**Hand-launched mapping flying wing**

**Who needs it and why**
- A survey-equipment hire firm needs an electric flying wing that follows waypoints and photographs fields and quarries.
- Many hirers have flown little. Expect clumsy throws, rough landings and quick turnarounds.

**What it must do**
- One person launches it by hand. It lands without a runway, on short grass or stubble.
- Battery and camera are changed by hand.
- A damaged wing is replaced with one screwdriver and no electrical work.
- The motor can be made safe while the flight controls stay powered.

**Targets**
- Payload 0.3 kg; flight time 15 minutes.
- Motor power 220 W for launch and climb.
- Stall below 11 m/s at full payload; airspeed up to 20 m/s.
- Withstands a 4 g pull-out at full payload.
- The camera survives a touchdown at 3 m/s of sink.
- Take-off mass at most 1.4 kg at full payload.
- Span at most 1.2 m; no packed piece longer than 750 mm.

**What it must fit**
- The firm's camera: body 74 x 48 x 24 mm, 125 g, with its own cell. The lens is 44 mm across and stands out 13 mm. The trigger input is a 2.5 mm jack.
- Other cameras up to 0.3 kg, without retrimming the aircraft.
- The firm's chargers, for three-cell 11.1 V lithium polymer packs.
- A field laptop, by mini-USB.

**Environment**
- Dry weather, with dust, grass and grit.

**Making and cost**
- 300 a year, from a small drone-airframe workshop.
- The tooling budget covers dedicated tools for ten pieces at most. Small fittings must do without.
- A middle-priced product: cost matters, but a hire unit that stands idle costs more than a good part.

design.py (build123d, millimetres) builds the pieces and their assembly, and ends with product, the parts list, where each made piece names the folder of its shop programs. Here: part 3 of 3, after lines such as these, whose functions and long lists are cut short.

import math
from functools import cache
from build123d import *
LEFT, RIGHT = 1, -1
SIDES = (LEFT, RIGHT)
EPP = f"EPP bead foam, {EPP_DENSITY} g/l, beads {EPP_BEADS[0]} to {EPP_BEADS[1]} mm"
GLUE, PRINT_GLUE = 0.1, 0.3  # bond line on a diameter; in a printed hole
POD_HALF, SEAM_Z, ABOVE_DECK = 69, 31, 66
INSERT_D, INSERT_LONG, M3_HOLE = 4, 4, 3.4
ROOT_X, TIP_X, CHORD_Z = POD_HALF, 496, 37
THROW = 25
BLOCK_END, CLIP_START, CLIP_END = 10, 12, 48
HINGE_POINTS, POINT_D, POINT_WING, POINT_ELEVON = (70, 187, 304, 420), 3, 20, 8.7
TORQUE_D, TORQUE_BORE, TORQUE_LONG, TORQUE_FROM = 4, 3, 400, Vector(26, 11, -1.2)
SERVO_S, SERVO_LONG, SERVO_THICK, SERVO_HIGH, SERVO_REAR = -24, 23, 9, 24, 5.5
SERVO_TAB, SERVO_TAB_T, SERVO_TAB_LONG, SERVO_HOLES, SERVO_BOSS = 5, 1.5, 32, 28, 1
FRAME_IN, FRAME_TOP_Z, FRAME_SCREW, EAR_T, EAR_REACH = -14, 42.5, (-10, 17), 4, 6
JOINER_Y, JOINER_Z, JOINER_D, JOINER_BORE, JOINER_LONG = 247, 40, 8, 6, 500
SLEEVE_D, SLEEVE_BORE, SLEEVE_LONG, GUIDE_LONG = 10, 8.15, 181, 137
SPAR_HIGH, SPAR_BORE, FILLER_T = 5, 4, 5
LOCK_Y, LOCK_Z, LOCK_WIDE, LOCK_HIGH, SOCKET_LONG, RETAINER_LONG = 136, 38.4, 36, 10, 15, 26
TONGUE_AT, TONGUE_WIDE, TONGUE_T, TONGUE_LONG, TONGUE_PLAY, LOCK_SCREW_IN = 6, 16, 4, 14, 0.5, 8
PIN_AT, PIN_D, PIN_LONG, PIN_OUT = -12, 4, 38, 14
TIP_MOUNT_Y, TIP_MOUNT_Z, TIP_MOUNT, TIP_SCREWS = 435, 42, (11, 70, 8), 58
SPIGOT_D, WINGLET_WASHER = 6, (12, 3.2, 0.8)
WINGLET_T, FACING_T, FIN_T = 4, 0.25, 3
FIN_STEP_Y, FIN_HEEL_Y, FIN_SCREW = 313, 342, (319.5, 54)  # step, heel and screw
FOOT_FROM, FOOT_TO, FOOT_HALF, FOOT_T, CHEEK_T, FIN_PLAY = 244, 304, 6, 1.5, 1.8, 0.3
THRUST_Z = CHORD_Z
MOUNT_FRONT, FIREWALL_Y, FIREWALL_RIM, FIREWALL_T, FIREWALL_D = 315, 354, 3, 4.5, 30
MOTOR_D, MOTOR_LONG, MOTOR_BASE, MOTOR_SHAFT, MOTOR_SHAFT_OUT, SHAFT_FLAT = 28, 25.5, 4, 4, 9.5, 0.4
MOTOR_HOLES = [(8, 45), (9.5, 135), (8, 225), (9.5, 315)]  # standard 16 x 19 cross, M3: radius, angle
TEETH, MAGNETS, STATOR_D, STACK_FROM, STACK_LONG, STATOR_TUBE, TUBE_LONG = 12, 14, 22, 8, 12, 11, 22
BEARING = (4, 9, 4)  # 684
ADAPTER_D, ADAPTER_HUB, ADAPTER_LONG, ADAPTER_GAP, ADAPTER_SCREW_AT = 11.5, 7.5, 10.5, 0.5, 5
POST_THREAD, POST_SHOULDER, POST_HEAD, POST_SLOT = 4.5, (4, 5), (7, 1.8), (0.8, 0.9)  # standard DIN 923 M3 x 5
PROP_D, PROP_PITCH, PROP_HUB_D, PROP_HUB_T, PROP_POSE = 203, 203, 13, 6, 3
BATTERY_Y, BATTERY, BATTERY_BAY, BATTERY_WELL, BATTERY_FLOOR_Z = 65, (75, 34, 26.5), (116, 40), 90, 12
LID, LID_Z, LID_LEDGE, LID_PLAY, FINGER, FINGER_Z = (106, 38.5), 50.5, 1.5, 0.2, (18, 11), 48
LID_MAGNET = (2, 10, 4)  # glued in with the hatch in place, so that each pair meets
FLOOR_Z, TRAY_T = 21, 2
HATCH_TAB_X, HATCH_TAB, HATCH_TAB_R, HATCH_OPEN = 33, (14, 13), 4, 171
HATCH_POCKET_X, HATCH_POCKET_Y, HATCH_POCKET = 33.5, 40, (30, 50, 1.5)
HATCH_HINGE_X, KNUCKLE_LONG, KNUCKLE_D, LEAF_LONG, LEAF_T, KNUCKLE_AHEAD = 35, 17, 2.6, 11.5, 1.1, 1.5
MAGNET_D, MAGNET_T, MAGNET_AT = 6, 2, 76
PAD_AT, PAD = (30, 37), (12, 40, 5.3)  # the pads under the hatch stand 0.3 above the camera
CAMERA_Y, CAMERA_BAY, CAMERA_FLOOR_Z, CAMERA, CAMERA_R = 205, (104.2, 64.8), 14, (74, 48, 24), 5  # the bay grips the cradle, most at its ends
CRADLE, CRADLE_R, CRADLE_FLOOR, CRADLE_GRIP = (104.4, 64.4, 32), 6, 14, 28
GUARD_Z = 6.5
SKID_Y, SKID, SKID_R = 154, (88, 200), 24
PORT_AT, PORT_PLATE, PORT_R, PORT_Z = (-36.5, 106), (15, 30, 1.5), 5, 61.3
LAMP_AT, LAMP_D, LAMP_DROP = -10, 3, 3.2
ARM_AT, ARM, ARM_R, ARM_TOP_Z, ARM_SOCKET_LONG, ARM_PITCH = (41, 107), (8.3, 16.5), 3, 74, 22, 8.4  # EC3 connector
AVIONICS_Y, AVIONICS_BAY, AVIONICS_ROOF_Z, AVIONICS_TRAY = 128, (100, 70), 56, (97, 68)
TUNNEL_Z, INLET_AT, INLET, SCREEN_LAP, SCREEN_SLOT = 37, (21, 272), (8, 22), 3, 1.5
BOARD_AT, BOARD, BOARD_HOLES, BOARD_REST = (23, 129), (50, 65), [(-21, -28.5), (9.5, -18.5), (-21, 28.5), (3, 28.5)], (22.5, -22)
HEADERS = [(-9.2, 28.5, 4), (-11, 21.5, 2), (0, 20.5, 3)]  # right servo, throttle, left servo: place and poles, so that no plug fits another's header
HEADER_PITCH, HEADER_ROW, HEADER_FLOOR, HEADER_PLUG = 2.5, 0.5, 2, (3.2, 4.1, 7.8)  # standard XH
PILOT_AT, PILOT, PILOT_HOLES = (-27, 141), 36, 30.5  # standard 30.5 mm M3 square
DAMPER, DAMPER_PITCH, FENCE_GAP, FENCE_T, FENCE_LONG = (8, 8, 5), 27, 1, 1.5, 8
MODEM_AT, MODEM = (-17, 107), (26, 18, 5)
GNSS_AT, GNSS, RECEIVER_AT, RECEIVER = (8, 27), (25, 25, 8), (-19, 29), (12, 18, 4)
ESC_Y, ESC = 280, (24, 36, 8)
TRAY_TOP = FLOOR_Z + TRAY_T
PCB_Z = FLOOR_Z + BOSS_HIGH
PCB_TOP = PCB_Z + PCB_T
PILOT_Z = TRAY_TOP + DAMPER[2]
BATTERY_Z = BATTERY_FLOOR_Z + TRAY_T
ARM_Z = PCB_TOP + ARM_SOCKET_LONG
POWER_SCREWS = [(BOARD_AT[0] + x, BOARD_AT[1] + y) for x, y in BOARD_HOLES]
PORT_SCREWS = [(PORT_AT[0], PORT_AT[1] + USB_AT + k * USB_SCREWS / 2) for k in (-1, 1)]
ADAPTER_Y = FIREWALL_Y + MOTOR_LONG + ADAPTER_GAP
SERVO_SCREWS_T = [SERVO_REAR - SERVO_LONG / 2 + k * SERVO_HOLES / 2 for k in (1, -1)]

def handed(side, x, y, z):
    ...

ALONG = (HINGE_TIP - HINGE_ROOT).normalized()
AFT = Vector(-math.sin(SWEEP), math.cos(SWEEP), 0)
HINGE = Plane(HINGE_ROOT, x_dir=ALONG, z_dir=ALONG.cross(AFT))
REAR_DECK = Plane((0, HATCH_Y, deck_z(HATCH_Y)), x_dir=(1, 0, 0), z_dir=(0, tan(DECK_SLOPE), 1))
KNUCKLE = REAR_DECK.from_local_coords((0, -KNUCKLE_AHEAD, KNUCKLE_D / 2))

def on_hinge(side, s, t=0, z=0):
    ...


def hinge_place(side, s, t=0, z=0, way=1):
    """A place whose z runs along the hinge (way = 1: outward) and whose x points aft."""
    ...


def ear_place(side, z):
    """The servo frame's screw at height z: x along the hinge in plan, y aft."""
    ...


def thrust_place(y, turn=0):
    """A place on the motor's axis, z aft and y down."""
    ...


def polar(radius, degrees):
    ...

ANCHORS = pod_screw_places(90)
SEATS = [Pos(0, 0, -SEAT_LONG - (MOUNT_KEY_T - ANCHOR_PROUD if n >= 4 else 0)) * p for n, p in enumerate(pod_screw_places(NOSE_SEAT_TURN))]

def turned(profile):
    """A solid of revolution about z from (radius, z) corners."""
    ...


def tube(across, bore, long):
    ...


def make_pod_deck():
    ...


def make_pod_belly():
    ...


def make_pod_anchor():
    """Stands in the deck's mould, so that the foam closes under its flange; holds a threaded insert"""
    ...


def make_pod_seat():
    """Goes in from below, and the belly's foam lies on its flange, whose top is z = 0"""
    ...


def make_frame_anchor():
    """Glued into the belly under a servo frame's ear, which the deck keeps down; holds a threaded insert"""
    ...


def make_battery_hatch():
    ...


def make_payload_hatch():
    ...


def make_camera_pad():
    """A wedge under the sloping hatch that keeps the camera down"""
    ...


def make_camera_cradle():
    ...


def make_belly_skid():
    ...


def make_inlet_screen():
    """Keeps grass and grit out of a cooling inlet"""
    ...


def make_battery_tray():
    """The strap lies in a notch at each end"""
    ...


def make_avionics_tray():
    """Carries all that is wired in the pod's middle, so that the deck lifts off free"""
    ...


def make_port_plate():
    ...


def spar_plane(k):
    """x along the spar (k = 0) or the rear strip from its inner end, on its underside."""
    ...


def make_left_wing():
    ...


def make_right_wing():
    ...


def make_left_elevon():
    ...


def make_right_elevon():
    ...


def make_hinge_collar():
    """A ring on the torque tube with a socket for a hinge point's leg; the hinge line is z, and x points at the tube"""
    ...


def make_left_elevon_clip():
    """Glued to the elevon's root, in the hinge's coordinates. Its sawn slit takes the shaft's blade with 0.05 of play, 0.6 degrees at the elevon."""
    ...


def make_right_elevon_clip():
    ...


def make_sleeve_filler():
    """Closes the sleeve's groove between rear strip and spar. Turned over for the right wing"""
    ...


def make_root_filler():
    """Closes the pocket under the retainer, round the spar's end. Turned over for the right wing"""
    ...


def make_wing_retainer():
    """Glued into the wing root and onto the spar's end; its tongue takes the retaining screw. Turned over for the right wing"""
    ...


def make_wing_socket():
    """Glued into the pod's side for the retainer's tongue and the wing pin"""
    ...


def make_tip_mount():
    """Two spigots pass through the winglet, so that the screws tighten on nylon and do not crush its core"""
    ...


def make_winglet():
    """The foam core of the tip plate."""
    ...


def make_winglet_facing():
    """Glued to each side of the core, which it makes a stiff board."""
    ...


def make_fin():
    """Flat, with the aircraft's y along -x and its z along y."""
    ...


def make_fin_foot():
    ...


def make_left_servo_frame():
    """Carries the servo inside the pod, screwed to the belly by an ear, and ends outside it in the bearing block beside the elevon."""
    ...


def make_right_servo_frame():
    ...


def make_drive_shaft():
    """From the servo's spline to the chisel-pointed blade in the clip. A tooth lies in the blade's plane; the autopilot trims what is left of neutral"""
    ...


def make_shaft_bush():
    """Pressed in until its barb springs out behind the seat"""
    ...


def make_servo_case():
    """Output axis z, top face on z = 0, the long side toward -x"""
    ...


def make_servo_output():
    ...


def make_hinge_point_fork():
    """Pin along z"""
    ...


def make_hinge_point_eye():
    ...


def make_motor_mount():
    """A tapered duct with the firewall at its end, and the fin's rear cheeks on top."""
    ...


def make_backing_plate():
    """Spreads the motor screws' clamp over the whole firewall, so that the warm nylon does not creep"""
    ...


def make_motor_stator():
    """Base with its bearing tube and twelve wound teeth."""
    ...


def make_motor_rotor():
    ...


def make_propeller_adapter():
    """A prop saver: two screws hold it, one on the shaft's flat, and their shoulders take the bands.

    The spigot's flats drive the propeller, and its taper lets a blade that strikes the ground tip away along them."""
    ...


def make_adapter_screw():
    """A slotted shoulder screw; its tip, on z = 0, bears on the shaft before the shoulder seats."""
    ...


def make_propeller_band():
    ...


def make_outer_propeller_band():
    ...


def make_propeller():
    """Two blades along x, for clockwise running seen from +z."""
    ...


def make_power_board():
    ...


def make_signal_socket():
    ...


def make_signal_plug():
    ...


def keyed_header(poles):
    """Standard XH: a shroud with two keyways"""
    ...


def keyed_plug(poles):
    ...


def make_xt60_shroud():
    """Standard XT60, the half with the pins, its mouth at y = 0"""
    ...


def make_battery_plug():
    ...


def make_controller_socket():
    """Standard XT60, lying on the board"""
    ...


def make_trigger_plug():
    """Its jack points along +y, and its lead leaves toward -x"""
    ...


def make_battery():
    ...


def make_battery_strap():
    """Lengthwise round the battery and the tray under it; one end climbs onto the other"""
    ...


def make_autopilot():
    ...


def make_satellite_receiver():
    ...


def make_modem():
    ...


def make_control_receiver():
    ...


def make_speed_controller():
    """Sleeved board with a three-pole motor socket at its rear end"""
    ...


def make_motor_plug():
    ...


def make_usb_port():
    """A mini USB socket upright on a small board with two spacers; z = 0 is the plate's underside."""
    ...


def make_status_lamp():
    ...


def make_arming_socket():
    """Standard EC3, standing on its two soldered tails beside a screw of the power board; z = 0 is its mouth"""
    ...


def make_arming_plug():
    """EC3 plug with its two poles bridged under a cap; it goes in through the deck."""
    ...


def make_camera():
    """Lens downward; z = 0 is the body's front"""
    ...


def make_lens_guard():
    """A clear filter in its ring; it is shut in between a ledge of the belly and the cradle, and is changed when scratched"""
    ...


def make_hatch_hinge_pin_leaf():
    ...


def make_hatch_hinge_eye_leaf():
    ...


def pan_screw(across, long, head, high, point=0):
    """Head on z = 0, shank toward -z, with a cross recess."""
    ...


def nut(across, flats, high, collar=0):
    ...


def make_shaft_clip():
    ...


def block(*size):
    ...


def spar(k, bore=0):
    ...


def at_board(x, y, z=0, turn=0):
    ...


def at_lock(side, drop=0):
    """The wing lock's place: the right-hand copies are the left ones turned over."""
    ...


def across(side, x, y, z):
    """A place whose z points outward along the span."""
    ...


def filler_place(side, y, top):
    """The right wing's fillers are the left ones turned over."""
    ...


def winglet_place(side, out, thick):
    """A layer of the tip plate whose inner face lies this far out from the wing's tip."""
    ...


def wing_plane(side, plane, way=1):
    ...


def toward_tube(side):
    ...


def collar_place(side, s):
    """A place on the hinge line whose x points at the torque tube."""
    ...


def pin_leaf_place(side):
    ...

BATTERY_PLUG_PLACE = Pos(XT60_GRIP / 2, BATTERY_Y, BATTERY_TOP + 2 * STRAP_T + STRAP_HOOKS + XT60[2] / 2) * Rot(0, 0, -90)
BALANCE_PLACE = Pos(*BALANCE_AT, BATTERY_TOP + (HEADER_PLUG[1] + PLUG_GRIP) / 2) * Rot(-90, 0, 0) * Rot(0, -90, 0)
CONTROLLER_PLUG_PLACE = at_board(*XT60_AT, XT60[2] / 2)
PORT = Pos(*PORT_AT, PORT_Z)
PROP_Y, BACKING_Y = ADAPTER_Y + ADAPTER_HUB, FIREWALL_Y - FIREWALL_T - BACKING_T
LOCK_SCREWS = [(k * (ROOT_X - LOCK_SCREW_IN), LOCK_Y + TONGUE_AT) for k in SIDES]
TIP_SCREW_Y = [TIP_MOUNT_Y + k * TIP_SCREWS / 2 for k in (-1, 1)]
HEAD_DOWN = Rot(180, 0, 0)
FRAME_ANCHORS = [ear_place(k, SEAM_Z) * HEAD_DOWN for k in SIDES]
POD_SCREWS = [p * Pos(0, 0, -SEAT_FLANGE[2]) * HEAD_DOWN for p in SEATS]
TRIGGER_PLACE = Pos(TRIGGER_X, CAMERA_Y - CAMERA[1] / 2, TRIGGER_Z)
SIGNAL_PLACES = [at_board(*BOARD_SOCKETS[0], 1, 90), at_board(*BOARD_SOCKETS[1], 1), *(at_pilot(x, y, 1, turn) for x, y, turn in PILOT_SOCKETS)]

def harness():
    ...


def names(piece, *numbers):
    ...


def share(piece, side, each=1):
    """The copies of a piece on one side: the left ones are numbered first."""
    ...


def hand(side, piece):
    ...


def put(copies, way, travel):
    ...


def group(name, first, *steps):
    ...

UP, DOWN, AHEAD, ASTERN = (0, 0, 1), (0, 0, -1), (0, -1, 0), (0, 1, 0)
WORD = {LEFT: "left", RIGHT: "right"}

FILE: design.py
def side_steps(side):
    """Builds one side's servo unit, elevon, tip plate and wing."""
    word, out, along, aft = WORD[side], (side, 0, 0), handed(side, *ALONG), handed(side, *AFT)
    under = handed(side, *-HINGE.z_dir)
    bushes, facings = share("Shaft bush", side, 2), share("Winglet facing", side, 2)
    return [
        group(f"{word} servo", hand(side, "servo frame"), put(bushes[0], -along, 30), put(bushes[1], along, 15), put(share("Drive shaft", side), -along, 60),
              put(share("Servo case", side) + share("Servo output", side), -along, 20), put(share("Servo screw", side, 2), -along, 30)),
        group(f"{word} torque tube", share("Torque tube", side), put(share("Hinge collar", side, 4), along, TORQUE_LONG)),
        group(f"{word} elevon", hand(side, "elevon"), put(f"@{word} torque tube", under, 15), put(hand(side, "elevon clip"), -along, 35),
              *(put([fork, eye], -toward_tube(side), 15) for fork, eye in zip(share("Hinge point fork", side, 4), share("Hinge point eye", side, 4)))),
        group(f"{word} retainer", share("Wing retainer", side), put(share("Retainer insert", side), UP, 15), put(share("Wing pin", side), (-side, 0, 0), 45)),
        group(f"{word} winglet", facings[0], put(share("Winglet", side), out, 10), put(facings[1], out, 10)),
        group(f"{word} wing", hand(side, "wing"), put(share("Spar sleeve", side), DOWN, 25), put(f"@{word} retainer", DOWN, 25), put(share("Tip mount", side), DOWN, 25),
              put(share("Wing spar", side), handed(side, *-spar_plane(0).z_dir), 15), put(share("Rear stiffener", side), handed(side, *-spar_plane(1).z_dir), 15),
              put(share("Sleeve filler", side), DOWN, 15), put(share("Root filler", side), DOWN, 15),
              put(f"@{word} elevon", aft, 60),
              put(f"@{word} winglet", out, 15), put(share("Winglet washer", side, 2), out, 10), put(share("Winglet screw", side, 2), out, 20)),
    ]


def side_joins(side):
    """Glue on foam is a contact adhesive made for EPP; between nylon and nylon or carbon it is epoxy."""
    one = lambda piece: share(piece, side)[0]
    wing, elevon, clip, frame = (hand(side, p) for p in ("wing", "elevon", "elevon clip", "servo frame"))
    glued = [(one(p), wing) for p in ("Spar sleeve", "Wing spar", "Rear stiffener", "Wing retainer", "Tip mount", "Sleeve filler", "Root filler")]
    glued += [(one("Wing spar"), one("Spar sleeve")), (one("Wing spar"), one("Wing retainer"))]
    glued += [(one("Wing pin"), one("Wing retainer")), (one("Wing socket"), "Pod deck-1"), *((p, one("Winglet")) for p in share("Winglet facing", side, 2))]
    glued += [(p, wing) for p in share("Hinge point fork", side, 4)]
    glued += [(collar, p) for collar, eye in zip(share("Hinge collar", side, 4), share("Hinge point eye", side, 4)) for p in (eye, one("Torque tube"), elevon)]
    glued += [(one("Torque tube"), elevon), (one("Torque tube"), clip), (clip, elevon), (one("Camera pad"), "Payload hatch-1"), (one("Inlet screen"), "Pod belly-1")]
    glued += [(one("Hatch hinge pin leaf"), "Pod deck-1"), (one("Hatch hinge eye leaf"), "Payload hatch-1"), (one("Hatch magnet"), "Payload hatch-1"), (one("Deck magnet"), "Pod deck-1")]
    lid, bay = share("Block magnet", side, 2)
    glued += [(lid, "Battery hatch-1"), (bay, "Pod deck-1")]
    return [[*pair, "glue"] for pair in glued] + [
        [lid, bay, "magnet"], [one("Retainer insert"), one("Wing retainer"), "press"], *([p, frame, "press"] for p in share("Shaft bush", side, 2)),
        [one("Drive shaft"), one("Servo output"), "press"]]  # a spline, pushed on by hand


def made(folder, material, finish):
    return {"folder": folder, "material": material, "finish": finish}


def foam(folder, finish):
    return {**made(folder, "foam", finish), "grade": EPP}


def bought(name, material, finish, grams, **more):
    return {"bought": name, "material": material, "finish": finish, "grams": grams, **more}


def tapped(across, pitch, start, end):
    return {"male": False, "d": across, "pitch": pitch, "from": list(start), "to": list(end)}


if __name__ == "__main__":
    pod_deck, pod_belly, battery_hatch, cradle = make_pod_deck(), make_pod_belly(), make_battery_hatch(), make_camera_cradle()
    left_wing, right_wing, left_elevon, right_elevon = make_left_wing(), make_right_wing(), make_left_elevon(), make_right_elevon()
    winglet, facing, tip_mount, retainer, wing_socket = make_winglet(), make_winglet_facing(), make_tip_mount(), make_wing_retainer(), make_wing_socket()
    sleeve_filler, root_filler, camera_pad, screen = make_sleeve_filler(), make_root_filler(), make_camera_pad(), make_inlet_screen()
    drive_shaft, bush, servo_case, servo_output = make_drive_shaft(), make_shaft_bush(), make_servo_case(), make_servo_output()
    fork, eye, pin_leaf, eye_leaf = make_hinge_point_fork(), make_hinge_point_eye(), make_hatch_hinge_pin_leaf(), make_hatch_hinge_eye_leaf()
    sleeve, wing_pin, torque_tube = tube(SLEEVE_D, SLEEVE_BORE, SLEEVE_LONG), tube(PIN_D, 0, PIN_LONG), tube(TORQUE_D, TORQUE_BORE, TORQUE_LONG)
    wing_spar, rear_strip = spar(0, SPAR_BORE), spar(1)
    inner_ring, outer_ring = tube(5.6, BEARING[0], BEARING[2]), tube(BEARING[1], 5.7, BEARING[2])
    disc_magnet, block_magnet, damper, washer = tube(MAGNET_D, 0, MAGNET_T), block(*LID_MAGNET), block(*DAMPER), tube(*WINGLET_WASHER)
    insert = turned([(1.5, -INSERT_LONG), (INSERT_D / 2, -INSERT_LONG), (INSERT_D / 2, 0), (1.5, 0)])
    m3x6, m3x8, m3x10, m3x14, m3x16 = (pan_screw(3, long, 5.6, 2.4) for long in (6, 8, 10, 14, 16))
    frame_anchor, collar, band_screw = make_frame_anchor(), make_hinge_collar(), make_adapter_screw()
    anchor, seat, xt60_shroud, signal_socket, signal_plug = make_pod_anchor(), make_pod_seat(), make_xt60_shroud(), make_signal_socket(), make_signal_plug()
    tapping_22, tapping_22_long, tapping_29 = pan_screw(2.2, 6.5, 4.2, 1.8, 1.8), pan_screw(2.2, 13, 4.2, 1.8, 1.8), pan_screw(2.9, 9.5, 5.5, 2.4, 2.3)
    headers = [at_board(u, v) * keyed_header(poles) for u, v, poles in HEADERS]
    plugs = [at_board(u, v, HEADER_FLOOR) * keyed_plug(poles) for u, v, poles in HEADERS]
    shaft_s, cheek_x = SERVO_S + SERVO_BOSS + 0.1, (FIN_T + FIN_PLAY) / 2 + CHEEK_T
    bearing_y = [FIREWALL_Y, FIREWALL_Y + TUBE_LONG - BEARING[2]]

    assembly = Compound(children=[
        Location() * pod_belly,  # Pod belly-1
        Location() * pod_deck,  # Pod deck-1
        *[p * anchor for p in ANCHORS],  # Pod anchor
        *[p * frame_anchor for p in FRAME_ANCHORS],  # Frame anchor
        *[p * HEAD_DOWN * insert for p in ANCHORS + FRAME_ANCHORS],  # Anchor insert
        *[p * seat for p in SEATS],  # Pod seat
        *[p * m3x14 for p in POD_SCREWS[:4]],  # Front pod screw
        *[p * m3x16 for p in POD_SCREWS[4:]],  # Rear pod screw
        Pos(0, SKID_Y, 0) * make_belly_skid(),  # Belly skid-1
        Pos(0, CAMERA_Y, GUARD_Z) * make_lens_guard(),  # Lens guard-1
        *[Pos(k * INLET_AT[0], INLET_AT[1], FLOOR_Z) * screen for k in SIDES],  # Inlet screen
        Location() * battery_hatch,  # Battery hatch-1
        *[Pos(k * ((LID[0] - LID_PLAY) / 2 + n * (LID_MAGNET[0] / 2 + 0.02)), BATTERY_Y, LID_Z) * block_magnet for k in SIDES for n in (-1, 1)],  # Block magnet
        REAR_DECK.location * make_payload_hatch(),  # Payload hatch-1
        *[REAR_DECK.location * Pos(k * PAD_AT[0], PAD_AT[1], HATCH_POCKET[2]) * camera_pad for k in SIDES],  # Camera pad
        *[pin_leaf_place(k) * pin_leaf for k in SIDES],  # Hatch hinge pin leaf
        *[REAR_DECK.location * Pos(k * HATCH_HINGE_X, -KNUCKLE_AHEAD, KNUCKLE_D / 2) * eye_leaf for k in SIDES],  # Hatch hinge eye leaf
        *[REAR_DECK.location * Pos(k * HATCH_TAB_X, MAGNET_AT, 0) * disc_magnet for k in SIDES],  # Hatch magnet
        *[REAR_DECK.location * Pos(k * HATCH_TAB_X, MAGNET_AT, -MAGNET_T) * disc_magnet for k in SIDES],  # Deck magnet
        Location() * left_wing,  # Left wing-1
        Location() * right_wing,  # Right wing-1
        across(LEFT, -JOINER_LONG / 2, JOINER_Y, JOINER_Z) * tube(JOINER_D, JOINER_BORE, JOINER_LONG),  # Wing joiner-1
        across(LEFT, -GUIDE_LONG / 2, JOINER_Y, JOINER_Z) * tube(SLEEVE_D, SLEEVE_BORE, GUIDE_LONG),  # Joiner guide-1
        *[across(k, ROOT_X + 0.2, JOINER_Y, JOINER_Z) * sleeve for k in SIDES],  # Spar sleeve
        *[wing_plane(k, spar_plane(0)) * wing_spar for k in SIDES],  # Wing spar
        *[wing_plane(k, spar_plane(1)) * rear_strip for k in SIDES],  # Rear stiffener
        *[filler_place(k, JOINER_Y, JOINER_Z - (SLEEVE_D + GLUE) / 2) * sleeve_filler for k in SIDES],  # Sleeve filler
        *[filler_place(k, LOCK_Y, LOCK_Z - (TONGUE_PLAY + LOCK_HIGH) / 2) * root_filler for k in SIDES],  # Root filler
        *[at_lock(k, TONGUE_PLAY / 2) * retainer for k in SIDES],  # Wing retainer
        *[across(k, ROOT_X - PIN_OUT, LOCK_Y + PIN_AT, LOCK_Z - TONGUE_PLAY / 2) * wing_pin for k in SIDES],  # Wing pin
        *[Pos(*p, LOCK_Z + (TONGUE_T - TONGUE_PLAY) / 2) * insert for p in LOCK_SCREWS],  # Retainer insert
        *[at_lock(k) * wing_socket for k in SIDES],  # Wing socket
        *[Pos(*p, LOCK_Z - LOCK_HIGH / 2) * HEAD_DOWN * m3x6 for p in LOCK_SCREWS],  # Retaining screw
        *[Pos(k * TIP_X, TIP_MOUNT_Y, TIP_MOUNT_Z) * Rot(0, 0, 90 - 90 * k) * tip_mount for k in SIDES],  # Tip mount
        *[winglet_place(k, FACING_T, WINGLET_T - 2 * FACING_T) * winglet for k in SIDES],  # Winglet
        *[winglet_place(k, out, FACING_T) * facing for k in SIDES for out in (0, WINGLET_T - FACING_T)],  # Winglet facing
        *[across(k, TIP_X + WINGLET_T, y, TIP_MOUNT_Z) * washer for k in SIDES for y in TIP_SCREW_Y],  # Winglet washer

        *[across(k, TIP_X + WINGLET_T + WINGLET_WASHER[2], y, TIP_MOUNT_Z) * tapping_29 for k in SIDES for y in TIP_SCREW_Y],  # Winglet screw
        Location() * left_elevon,  # Left elevon-1
        Location() * right_elevon,  # Right elevon-1
        wing_plane(LEFT, HINGE) * make_left_elevon_clip(),  # Left elevon clip-1
        wing_plane(RIGHT, HINGE, -1) * make_right_elevon_clip(),  # Right elevon clip-1
        *[hinge_place(k, *TORQUE_FROM) * torque_tube for k in SIDES],  # Torque tube
        *[collar_place(k, s) * collar for k in SIDES for s in HINGE_POINTS],  # Hinge collar
        *[hinge_place(k, s) * fork for k in SIDES for s in HINGE_POINTS],  # Hinge point fork
        *[collar_place(k, s) * eye for k in SIDES for s in HINGE_POINTS],  # Hinge point eye
        Location() * make_left_servo_frame(),  # Left servo frame-1
        Location() * make_right_servo_frame(),  # Right servo frame-1
        *[ear_place(k, SEAM_Z + EAR_T) * m3x8 for k in SIDES],  # Frame screw
        *[hinge_place(k, s, way=way) * bush for k in SIDES for s, way in ((FRAME_IN, 1), (BLOCK_END, -1))],  # Shaft bush
        *[hinge_place(k, shaft_s) * drive_shaft for k in SIDES],  # Drive shaft
        *[hinge_place(k, SERVO_S) * servo_case for k in SIDES],  # Servo case
        *[hinge_place(k, SERVO_S) * servo_output for k in SIDES],  # Servo output
        *[hinge_place(k, SERVO_S - SERVO_TAB - SERVO_TAB_T, t, way=-1) * tapping_22 for k in SIDES for t in SERVO_SCREWS_T],  # Servo screw
        Plane((FIN_T / 2, 0, 0), x_dir=(0, -1, 0), z_dir=(-1, 0, 0)).location * make_fin(),  # Fin-1
        Location() * make_fin_foot(),  # Fin foot-1
        across(RIGHT, cheek_x, *FIN_SCREW) * pan_screw(2, 10, 4, 1.6),  # Fin screw-1
        across(LEFT, cheek_x, *FIN_SCREW) * Rot(0, 0, 30) * nut(2, 4, 1.6, 0.6),  # Fin nut-1
        Location() * make_motor_mount(),  # Motor mount-1
        thrust_place(FIREWALL_Y) * make_motor_stator(),  # Motor stator-1
        thrust_place(FIREWALL_Y, PROP_POSE - 90) * make_motor_rotor(),  # Motor rotor-1
        *[thrust_place(y) * outer_ring for y in bearing_y],  # Motor bearing outer ring
        *[thrust_place(y) * inner_ring for y in bearing_y],  # Motor bearing inner ring
        thrust_place(FIREWALL_Y - 0.22) * tube(5.6, MOTOR_SHAFT + 0.05, 0.2),  # Motor shim-1
        thrust_place(FIREWALL_Y - 0.83) * make_shaft_clip(),  # Motor clip-1
        thrust_place(BACKING_Y) * make_backing_plate(),  # Backing plate-1
        *[thrust_place(BACKING_Y) * Pos(*polar(*hole)) * HEAD_DOWN * m3x10 for hole in MOTOR_HOLES],  # Motor screw
        thrust_place(ADAPTER_Y, PROP_POSE - 90) * make_propeller_adapter(),  # Propeller adapter-1
        *[thrust_place(ADAPTER_Y + ADAPTER_SCREW_AT, PROP_POSE + turn) * Pos(r, 0, 0) * Rot(0, 90, 0) * band_screw for turn, r in ((-90, MOTOR_SHAFT / 2 - SHAFT_FLAT), (90, MOTOR_SHAFT / 2))],  # Adapter screw
        thrust_place(PROP_Y + PROP_HUB_T / 2, PROP_POSE) * make_propeller(),  # Propeller-1
        thrust_place(ADAPTER_Y, PROP_POSE) * make_propeller_band(),  # Propeller band-1
        thrust_place(ADAPTER_Y, PROP_POSE) * make_outer_propeller_band(),  # Outer propeller band-1
        Pos(0, BATTERY_Y, BATTERY_FLOOR_Z) * make_battery_tray(),  # Battery tray-1
        Pos(0, BATTERY_Y, BATTERY_Z) * make_battery(),  # Battery-1
        Pos(0, BATTERY_Y, BATTERY_FLOOR_Z) * make_battery_strap(),  # Battery strap-1
        BATTERY_PLUG_PLACE * make_battery_plug(),  # Battery plug-1
        BATTERY_PLUG_PLACE * xt60_shroud,  # Battery socket-1
        BALANCE_PLACE * keyed_plug(4),  # Balance plug-1
        Pos(0, AVIONICS_Y, FLOOR_Z) * make_avionics_tray(),  # Avionics tray-1
        Pos(*BOARD_AT, PCB_Z) * make_power_board(),  # Power board-1
        Pos(*PILOT_AT, PILOT_Z) * make_autopilot(),  # Autopilot-1
        *[Pos(*PILOT_AT, TRAY_TOP) * p * damper for p in GridLocations(DAMPER_PITCH, DAMPER_PITCH, 2, 2)],  # Autopilot damper
        *[Pos(*p, PCB_Z) * insert for p in POWER_SCREWS],  # Tray insert
        *[Pos(*p, PCB_TOP) * m3x6 for p in POWER_SCREWS],  # Board screw
        CONTROLLER_PLUG_PLACE * make_controller_socket(),  # Controller socket-1
        CONTROLLER_PLUG_PLACE * xt60_shroud,  # Controller plug-1
        *[p * Pos(0, 0, -1) * signal_socket for p in SIGNAL_PLACES[:2]],  # Signal socket
        *[p * signal_plug for p in SIGNAL_PLACES],  # Signal plug
        headers[0],  # Right servo header-1
        headers[1],  # Throttle header-1
        headers[2],  # Left servo header-1
        plugs[0],  # Right servo plug-1
        plugs[1],  # Throttle plug-1
        plugs[2],  # Left servo plug-1
        Pos(*MODEM_AT, TRAY_TOP) * make_modem(),  # Telemetry modem-1
        Pos(*GNSS_AT, SEAM_Z) * make_satellite_receiver(),  # Satellite receiver-1
        Pos(*RECEIVER_AT, SEAM_Z) * make_control_receiver(),  # Control receiver-1
        Pos(0, ESC_Y, FLOOR_Z) * make_speed_controller(),  # Speed controller-1
        Pos(0, ESC_Y + ESC[1] / 2, FLOOR_Z + 5.5) * make_motor_plug(),  # Motor plug-1
        PORT * make_port_plate(),  # Port plate-1
        PORT * make_usb_port(),  # USB port-1
        *[Pos(*p, PORT_Z + PORT_PLATE[2]) * tapping_22_long for p in PORT_SCREWS],  # Port screw
        PORT * Pos(0, LAMP_AT, -LAMP_DROP) * make_status_lamp(),  # Status lamp-1
        Pos(*ARM_AT, ARM_Z) * make_arming_socket(),  # Arming socket-1
        Pos(*ARM_AT, ARM_Z) * make_arming_plug(),  # Arming plug-1
        Pos(0, CAMERA_Y, CAMERA_FLOOR_Z) * cradle,  # Camera cradle-1
        Pos(0, CAMERA_Y, CAMERA_FLOOR_Z + CRADLE_FLOOR) * make_camera(),  # Camera-1
        TRIGGER_PLACE * make_trigger_plug(),  # Trigger plug-1
    ])

    ORANGE, FOAM_BLACK, BLACK, GLOSS = "#e8480e plastic", "#1c1f20 plastic", "#17191b plastic", "#11141c plastic"
    CARBON = ("carbon fibre", "black plastic")
    SERVO = "digital metal-gear servo 23 x 9 x 24, 5 V, 0.25 N m, 0.12 s per 60 degrees, 300:1, ball bearing, potentiometer"
    POINT, HATCH_HINGE = f"pinned nylon hinge point 3 mm, legs {POINT_WING}, the eye's leg cropped to {POINT_ELEVON}", "pinned nylon hinge 17 x 23"
    MOTOR = "brushless outrunner motor 2826, 12N14P, 1250 rpm/V, 11.1 V 220 W, 26 A for 15 s, on two 684 bearings"
    HEADED = ("Right servo", "Throttle", "Left servo")

    ROTOR = ["Motor rotor-1", *names("Motor bearing inner ring", 1, 2), "Motor shim-1", "Motor clip-1"]
    PROP_BANDS = ["Propeller band-1", "Outer propeller band-1"]
    POD_ANCHORS, POD_SEATS = (names(piece, *range(1, 7)) for piece in ("Pod anchor", "Pod seat"))
    SOLDERED = ["Controller socket-1", "Arming socket-1", *names("Signal socket", 1, 2), *(f"{what} header-1" for what in HEADED)]

    product = {
        "name": "FlyFast 2.0 flying wing",
        "yearly": 300,
        "pieces": {
            "Pod belly": foam("pod_belly", FOAM_BLACK),
            "Pod deck": foam("pod_deck", FOAM_BLACK),
            "Battery hatch": foam("battery_hatch", FOAM_BLACK),
            "Left wing": foam("left_wing", ORANGE),
            "Right wing": foam("right_wing", ORANGE),
            "Left elevon": foam("left_elevon", ORANGE),
            "Right elevon": foam("right_elevon", ORANGE),
            "Camera cradle": foam("camera_cradle", FOAM_BLACK),
            "Camera pad": foam("camera_pad", FOAM_BLACK),
            "Sleeve filler": foam("sleeve_filler", ORANGE),
            "Root filler": foam("root_filler", ORANGE),
            "Payload hatch": made("payload_hatch", "ABS", "#202426 plastic"),
            "Belly skid": made("belly_skid", "PET", BLACK),
            "Inlet screen": made("inlet_screen", "PET", BLACK),
            "Port plate": made("port_plate", "acrylic", "#3a4042 plastic"),
            "Winglet": foam("winglet", FOAM_BLACK),
            "Winglet facing": made("winglet_facing", "PET", GLOSS),
            "Fin": made("fin", "PP", GLOSS),
            "Battery tray": made("battery_tray", "plywood", "plywood"),
            "Avionics tray": made("avionics_tray", "PA12", BLACK),
            "Pod anchor": made("pod_anchor", "PA12", BLACK),
            "Pod seat": made("pod_seat", "PA12", BLACK),
            "Frame anchor": made("frame_anchor", "PA12", BLACK),
            "Hinge collar": made("hinge_collar", "PA12", BLACK),
            "Fin foot": made("fin_foot", "PA12", GLOSS),
            "Motor mount": made("motor_mount", "PA12", GLOSS),
            "Left servo frame": made("left_servo_frame", "PA12", BLACK),
            "Right servo frame": made("right_servo_frame", "PA12", BLACK),
            "Left elevon clip": made("left_elevon_clip", "PA12", BLACK),
            "Right elevon clip": made("right_elevon_clip", "PA12", BLACK),
            "Wing retainer": made("wing_retainer", "PA12", BLACK),
            "Wing socket": made("wing_socket", "PA12", BLACK),
            "Tip mount": made("tip_mount", "PA12", BLACK),
            "Drive shaft": made("drive_shaft", "aluminium 7075-T6", "aluminium"),
            "Backing plate": made("backing_plate", "aluminium 5052-H32", "aluminium"),
            "Shaft bush": made("shaft_bush", "acetal (POM)", BLACK),
            "Propeller adapter": {**made("propeller_adapter", "aluminium 7075-T6", "aluminium"), "threads": [
                tapped(3, 0.5, (k * ADAPTER_D / 2, 0, ADAPTER_SCREW_AT), (k * 1.5, 0, ADAPTER_SCREW_AT)) for k in SIDES]},
            "Power board": made("power_board", "FR4", "green"),
            "Wing joiner": bought("carbon tube 8 x 6 x 500", *CARBON, 17),
            "Joiner guide": bought("carbon tube 10 x 8.15 x 137", *CARBON, 5.5),
            "Spar sleeve": bought("carbon tube 10 x 8.15 x 181", *CARBON, 7.3),
            "Torque tube": bought("carbon tube 4 x 3 x 400, roll-wrapped at 45 degrees", *CARBON, 3.4),
            "Wing pin": bought("carbon rod 4 x 38", *CARBON, 0.7),
            "Wing spar": bought("square carbon tube 5 x 5 x 477, 4 bore", *CARBON, 9.2),
            "Rear stiffener": bought("carbon strip 5 x 1 x 463", *CARBON, 3.6),
            "Hinge point fork": bought(POINT, "PA6", BLACK, 0.1),
            "Hinge point eye": bought(POINT, "PA6", BLACK, 0.05),
            "Hatch hinge pin leaf": bought(HATCH_HINGE, "PA6", "dark grey plastic", 0.25),
            "Hatch hinge eye leaf": bought(HATCH_HINGE, "PA6", "dark grey plastic", 0.2),
            "Servo case": bought(SERVO, "ABS", BLACK, 11),
            "Servo output": bought(SERVO, "brass C360", "brass", 1.4),
            "Motor stator": bought(MOTOR, "aluminium 6061-T6", "#2a2d38 paint", 30, threads=[tapped(3, 0.5, (*polar(*h), 0), (*polar(*h), MOTOR_BASE)) for h in MOTOR_HOLES]),
            "Motor rotor": bought(MOTOR, "steel C45", "chrome", 24),
            "Motor bearing outer ring": bought(MOTOR, "bearing steel 100Cr6", "steel", 0.7),
            "Motor bearing inner ring": bought(MOTOR, "bearing steel 100Cr6", "steel", 0.3),
            "Motor shim": bought(MOTOR, "brass C260", "brass", 0.02),
            "Motor clip": bought(MOTOR, "spring steel", "blackened steel", 0.1),
            "Propeller": bought("two-blade propeller 8 x 8, keyed bore 8 with flats 6.5", "PA6-GF30", "#5c665a plastic", 10),
            "Propeller band": bought("prop saver band 13 x 2.5, EPDM 70 Shore A", "rubber", "black rubber", 0.3),
            "Outer propeller band": bought("prop saver band 15 x 2.5, EPDM 70 Shore A", "rubber", "black rubber", 0.35),
            "Adapter screw": bought("slotted shoulder screw DIN 923 M3 x 5", "stainless steel 304", "stainless steel", 1.2, threads=[
                {"male": True, "d": 3, "pitch": 0.5, "from": [0, 0, POST_THREAD], "to": [0, 0, 0]}]),
            "Motor screw": {"bought": "ISO7045 M3x10"},
            "Front pod screw": {"bought": "ISO7045 M3x14"},
            "Rear pod screw": {"bought": "ISO7045 M3x16"},
            "Frame screw": {"bought": "ISO7045 M3x8"},
            "Anchor insert": {"bought": "INSERT M3x4"},
            "Tray insert": {"bought": "INSERT M3x4"},
            "Retaining screw": {"bought": "ISO7045 M3x6"},
            "Retainer insert": {"bought": "INSERT M3x4"},
            "Winglet washer": bought("nylon washer 3.2 x 12 x 0.8", "PA6", BLACK, 0.1),
            "Winglet screw": {"bought": "TAPPING 2.9x9.5", "finish": "blackened steel"},
            "Servo screw": {"bought": "TAPPING 2.2x6.5"},
            "Fin screw": {"bought": "ISO7045 M2x10"},
            "Fin nut": {"bought": "ISO10511 M2"},
            "Port screw": {"bought": "TAPPING 2.2x13", "finish": "blackened steel"},
            "Board screw": {"bought": "ISO7045 M3x6"},
            "Autopilot damper": bought("self-adhesive damping pad 8 x 8 x 5, soft polyurethane foam of 40 kPa", "foam", "dark grey rubber", 0.05),
            "Hatch magnet": {"bought": "MAGNET 6x2"},
            "Deck magnet": {"bought": "MAGNET 6x2"},
            "Block magnet": bought("neodymium block magnet 10 x 4 x 2", "steel C45", "nickel", 0.6),
            "Battery": bought("lithium polymer flight pack 3S 11.1 V 2200 mAh 30C, short, with balance lead", "ABS", "#27408b plastic", 143),
            "Battery strap": bought("back-to-back hook-and-loop strap 15 x 1.2 x 255", "fabric", "black fabric", 2),
            "Battery plug": bought("XT60 battery plug 60 A", "PA6", "yellow plastic", 3.5),
            "Battery socket": bought("XT60 connector 60 A, for leads", "PA6", "yellow plastic", 3.5),
            "Balance plug": bought("XH plug 2.5 mm 4 pin", "PA6", "white plastic", 0.3),
            "Autopilot": bought("autopilot module 36 x 36, 5 V 1 W: processor, gyros, accelerometers, barometer, log card", "FR4", "#1d2f52 plastic", 10),
            "Telemetry modem": bought("telemetry radio modem module 868 MHz 5 V 0.5 W with printed antenna", "FR4", "#1e6b3a plastic", 5),
            "Satellite receiver": bought("GNSS receiver module with 20 mm patch antenna, 5 V 0.25 W", "FR4", "#c9b79a plastic", 13),
            "Control receiver": bought("radio control receiver module 2.4 GHz 5 V 0.2 W with chip antenna", "FR4", "#1e6b3a plastic", 2),
            "Speed controller": bought("brushless speed controller 30 A 11.1 V, sensorless, with brake", "FR4", "#b02020 plastic", 22),
            "Motor plug": bought("three-pole motor plug 30 A", "PA6", "yellow plastic", 2),
            "Controller socket": bought("XT60PW board connector 60 A", "PA6", "yellow plastic", 3.5),
            "Controller plug": bought("XT60 connector 60 A, for leads", "PA6", "yellow plastic", 3.5),
            "Trigger plug": bought("jack plug 2.5 mm, right-angle", "PA6", BLACK, 1),
            "Signal socket": bought("signal socket 1.25 mm 8 pin, upright", "PA6", "white plastic", 0.25),
            "Signal plug": bought("signal plug 1.25 mm 8 pin", "PA6", "white plastic", 0.2),
            **{f"{what} {kind}": bought(f"XH {kind} 2.5 mm {poles} pin", "PA6", "white plastic", 0.3) for what, (*_, poles) in zip(HEADED, HEADERS) for kind in ("header", "plug")},
            "USB port": bought("mini USB panel socket on carrier", "steel DC01", "nickel", 1.8),
            "Status lamp": {"bought": "LED 3"},
            "Arming socket": bought("EC3 socket 60 A, for boards", "PA6", "#1c2f66 plastic", 3.5),
            "Arming plug": bought("EC3 arming loop plug 60 A", "PA6", "#1c2f66 plastic", 5),
            "Lens guard": bought("clear protective filter 49 mm", "glass", "clear", 13),
            "Camera": bought("mapping camera 20 MP with its own cell and trigger input", "ABS", "dark grey plastic", 125),
        },
        "bodies": {
            "airframe": ["Pod belly-1"],
            **{f"{WORD[k]} elevon": [hand(k, "elevon"), hand(k, "elevon clip"), *share("Torque tube", k), *share("Hinge collar", k, 4), *share("Hinge point eye", k, 4), *share("Drive shaft", k), *share("Servo output", k)] for k in SIDES},
            "propeller": [*ROTOR, "Propeller adapter-1", *names("Adapter screw", 1, 2), "Propeller-1", *PROP_BANDS],
            "payload hatch": ["Payload hatch-1", *names("Hatch hinge eye leaf", 1, 2), *names("Hatch magnet", 1, 2), *names("Camera pad", 1, 2)],
        },
        "joins": [
            *side_joins(LEFT), *side_joins(RIGHT),
            *([p, "Pod belly-1", "glue"] for p in ("Belly skid-1", "Battery tray-1", "Avionics tray-1", *POD_SEATS, *names("Frame anchor", 1, 2))),
            *([p, "Pod deck-1", "glue"] for p in ("Joiner guide-1", "Fin foot-1")),
            *(["Pod deck-1", p, "overmould"] for p in POD_ANCHORS),
            # Controller and radios stick on double-sided tape, and peel off for a change
            *([p, "Pod belly-1", "glue"] for p in ("Speed controller-1", "Satellite receiver-1", "Control receiver-1")),
            ["Telemetry modem-1", "Avionics tray-1", "glue"],
            *([pad, p, "glue"] for pad in names("Autopilot damper", 1, 2, 3, 4) for p in ("Avionics tray-1", "Autopilot-1")),
            # All inserts are knurled and melted in
            *([f"Anchor insert-{n}", p, "press"] for n, p in enumerate(POD_ANCHORS + names("Frame anchor", 1, 2), 1)),
            *([f"Tray insert-{n}", "Avionics tray-1", "press"] for n in range(1, 5)),
            *([p, "Power board-1", "solder"] for p in SOLDERED),
            ["Status lamp-1", "USB port-1", "solder"],
            # Plugs are held by their contacts' springs, and pull out by hand
            *([f"{what} plug-1", f"{what} header-1", "press"] for what in HEADED), ["Controller plug-1", "Controller socket-1", "press"],
            *([f"Signal plug-{n}", f"Signal socket-{n}" if n < 3 else "Autopilot-1", "press"] for n in range(1, 8)),
            ["Battery plug-1", "Battery socket-1", "press"], ["Motor plug-1", "Speed controller-1", "press"], ["Arming plug-1", "Arming socket-1", "press"], ["Trigger plug-1", "Camera-1", "press"],
            # Squeezed foam grips camera and cradle; both pull out by hand.
            ["Camera-1", "Camera cradle-1", "press"], ["Camera cradle-1", "Pod belly-1", "press"],
            *(["Battery strap-1", p, "tie"] for p in ("Battery-1", "Battery tray-1")), ["Battery plug-1", "Battery strap-1", "rests"], ["Balance plug-1", "Battery-1", "rests"],
            *([ring, p, "tie"] for ring in PROP_BANDS for p in ("Propeller-1", *names("Adapter screw", 1, 2))),
        ],
        "joints": [
            *({"name": f"{WORD[k]} elevon", "type": "hinge", "on": "airframe", "moves": f"{WORD[k]} elevon", "at": list(on_hinge(k, 0)), "axis": list(handed(k, *ALONG) * k), "range": [-THROW, THROW]} for k in SIDES),
            {"name": "propeller", "type": "hinge", "on": "airframe", "moves": "propeller", "at": [0, PROP_Y, THRUST_Z], "axis": [0, -1, 0]},
            # The hatch is swung by hand, and two pairs of magnets keep it shut
            {"name": "payload hatch", "type": "hinge", "on": "airframe", "moves": "payload hatch", "at": list(KNUCKLE), "axis": [1, 0, 0], "range": [0, HATCH_OPEN], "holds_by": "hand"},
        ],
        # With the arming plug pulled, the hatch opens a little further, onto the deck
        "stops": [{"joint": "payload hatch", "at": 0, "between": ["Payload hatch-1", "Pod deck-1"]}, {"joint": "payload hatch", "at": HATCH_OPEN, "between": ["Payload hatch-1", "Arming plug-1"]}],
        "drives": [
            *({"joint": f"{WORD[k]} elevon", "by": share("Servo case", k) + share("Servo output", k), "rated": 0.12, "peak": 0.25, "speed": 500} for k in SIDES),
            {"joint": "propeller", "by": ["Motor stator-1", "Motor rotor-1"], "rated": 0.14, "peak": 0.19, "speed": 64800},
        ],
        "tools": [{"on": "Camera cradle-1", "at": [0, CAMERA_Y, CAMERA_FLOOR_Z + CRADLE_FLOOR], "payload_kg": 0.3}],
        "balances": True,
        # Rails: VBAT, 11.1 V 28 A peak, from the battery through its XT60, a 14 AWG pigtail and the power board's shunt.
        #        VMOT, 11.1 V 26 A peak, from VBAT through the arming plug and a 35 A fuse: if either opens, the motor stops and the servos stay powered.
        #        5 V 3 A, from VBAT through a 4 A fuse and the power board's step-down converter.
        # Battery: a flight pack has no cut-out, which would stop the controls in the air. The autopilot turns home at 10.5 V; the charger watches the cells by the balance lead.
        # Motor: three 16 AWG leads from the speed controller (30 A), which takes VMOT by an XT60 and two 14 AWG leads, and throttle by a two-core lead; it also brakes.
        # Servos: 5 V, 0.8 A stalled, and their pulses by one three-core lead each from the power board's keyed headers; their potentiometers are inside.
        # Autopilot: 5 V, current and voltage readings in, three pulse lines and the trigger out, by one eight-core lead from the power board.
        #        It has no air probe: it holds its airspeed by pitch and throttle, and takes heading and wind from the satellite track.
        #        It holds the motor stopped for a set delay after the throw and until the satellite receiver shows 4 m/s over the ground. It allows 26 A for 15 s, then 19 A.
        # Satellite receiver, control receiver, modem, USB port with its lamp: one lead each from the autopilot. Camera: trigger lead from the power board.
        "cables": harness(),
        "order": [
            *side_steps(LEFT), *side_steps(RIGHT),
            group("power unit", "Motor mount-1", put(["Motor stator-1", *names("Motor bearing outer ring", 1, 2), *ROTOR], ASTERN, 15),
                  put("Backing plate-1", AHEAD, 50), put(names("Motor screw", 1, 2, 3, 4), AHEAD, 55)),
            group("power board", "Power board-1", put(SOLDERED, UP, 15)),
            group("port", "USB port-1", put("Status lamp-1", UP, 10)),
            group("avionics", "Avionics tray-1", put(names("Tray insert", 1, 2, 3, 4), UP, 10), put("@power board", UP, 30), put(names("Board screw", 1, 2, 3, 4), UP, 30),
                  put(names("Autopilot damper", 1, 2, 3, 4), UP, 15), put("Autopilot-1", UP, 15), put("Telemetry modem-1", UP, 40),
                  put("@port", UP, 15), put("Port plate-1", UP, 10), put(names("Port screw", 1, 2), UP, 20)),
            *(group(f"frame anchor {n}", f"Frame anchor-{n}", put(f"Anchor insert-{6 + n}", UP, 10)) for n in (1, 2)),
            group("deck", POD_ANCHORS, put("Pod deck-1", UP, 15), put(names("Anchor insert", *range(1, 7)), DOWN, 10), put("Joiner guide-1", DOWN, 20), put(names("Wing socket", 1, 2), DOWN, 20),
                  put(names("Block magnet", 2, 4), DOWN, 30), put(names("Deck magnet", 1, 2), REAR_DECK.z_dir, 10)),
            group("battery hatch", "Battery hatch-1", put(names("Block magnet", 1, 3), DOWN, 10)),
            group("payload hatch", "Payload hatch-1", put(names("Hatch magnet", 1, 2) + names("Camera pad", 1, 2), -REAR_DECK.z_dir, 10),
                  *(put([f"Hatch hinge pin leaf-{n}", f"Hatch hinge eye leaf-{n}"], -REAR_DECK.z_dir, 15) for n in (1, 2))),
            group("payload", "Camera cradle-1", put("Camera-1", UP, 40), put("Trigger plug-1", AHEAD, 20)),
            # The strap goes round the tray before this is glued in; its ends lie open until the pack is in.
            group("battery tray", "Battery tray-1", {"put": ["Battery strap-1"], "in_place": "wound"}),
            group("battery plugs", "Battery socket-1", put("Battery plug-1", (-1, 0, 0), 10)),
            {"put": ["Pod belly-1"]},
            put("Belly skid-1", DOWN, 10), put(POD_SEATS, DOWN, 35), put(names("Inlet screen", 1, 2), UP, 15), put("@frame anchor 1", UP, 15), put("@frame anchor 2", UP, 15),
            put("@battery tray", UP, 30), put("@avionics", UP, 35), put(["Speed controller-1", "Satellite receiver-1", "Control receiver-1"], UP, 25),
            put("@left servo", UP, 20), put("@right servo", UP, 20), put(names("Frame screw", 1, 2), UP, 20),
            # The motor's plug, on its leads, goes up through the mount's window and forward along the duct.
            put("@power unit", UP, 30), {"put": ["Motor plug-1"], "path": [[0, 6, 0], [0, 0, 5], [0, 33, 0], [0, 0, -30]]},
            {"put": ["Controller plug-1"], "path": [[0, 8, 0], [0, 0, 25]]}, put([f"{what} plug-1" for what in HEADED] + names("Signal plug", *range(1, 8)), UP, 25),
            put("@deck", UP, 50), put(names("Front pod screw", 1, 2, 3, 4) + names("Rear pod screw", 1, 2), DOWN, 40),
            put("Fin foot-1", UP, 20), put("Fin-1", UP, 30), put("Fin screw-1", (-1, 0, 0), 20), put("Fin nut-1", (1, 0, 0), 10),
            put("Wing joiner-1", (1, 0, 0), 330), put("@left wing", (1, 0, 0), 200), put("@right wing", (-1, 0, 0), 200), put(names("Retaining screw", 1, 2), DOWN, 45),
            put("Lens guard-1", UP, 60), put("@payload", UP, 60), put("@payload hatch", UP, 25),
            put("Battery-1", UP, 50), put("Balance plug-1", UP, 25), put("@battery plugs", UP, 25), put("@battery hatch", UP, 20),
            put("Propeller adapter-1", ASTERN, 15),
            *(put(f"Adapter screw-{n}", (k * math.sin(math.radians(PROP_POSE)), 0, k * math.cos(math.radians(PROP_POSE))), 10) for n, k in ((1, 1), (2, -1))),
            put("Propeller-1", ASTERN, 25), *({"put": [ring], "in_place": "wound"} for ring in PROP_BANDS), put("Arming plug-1", UP, 25),
        ],
        "show": [
            {"move": {"payload hatch": 100}, "seconds": 0.8},
            {"move": {"payload hatch": 0}, "seconds": 0.7},
            {"light": True, "move": {"left elevon": THROW, "right elevon": THROW, "propeller": 720}, "seconds": 1, "steady": True},
            {"move": {"left elevon": -THROW, "right elevon": -THROW, "propeller": 1800}, "seconds": 1, "steady": True},
            {"move": {"left elevon": THROW, "right elevon": -THROW, "propeller": 2880}, "seconds": 1, "steady": True},
            {"move": {"left elevon": -THROW, "right elevon": THROW, "propeller": 3960}, "seconds": 1, "steady": True},
            {"move": {"left elevon": 0, "right elevon": 0, "propeller": 4680}, "seconds": 0.7, "steady": True},
        ],
        "spec": {"grams": 1000, "size": [1006, None, None], "volts": 11.1, "watts": 220, "run_hours": 0.25,
                 "loads": [*({"joint": f"{WORD[k]} elevon", "newton_metres": 0.25} for k in SIDES),  # a stalled servo
                           *({"on": hand(k, "wing"), "newtons": 22, "way": UP, "at": [k * 265, 258, 54]} for k in SIDES),  # lift in a 4 g pull-out with full payload
                           {"on": "Propeller-1", "newtons": 8, "way": AHEAD, "at": [0, PROP_Y, THRUST_Z]}]},  # static thrust
    }
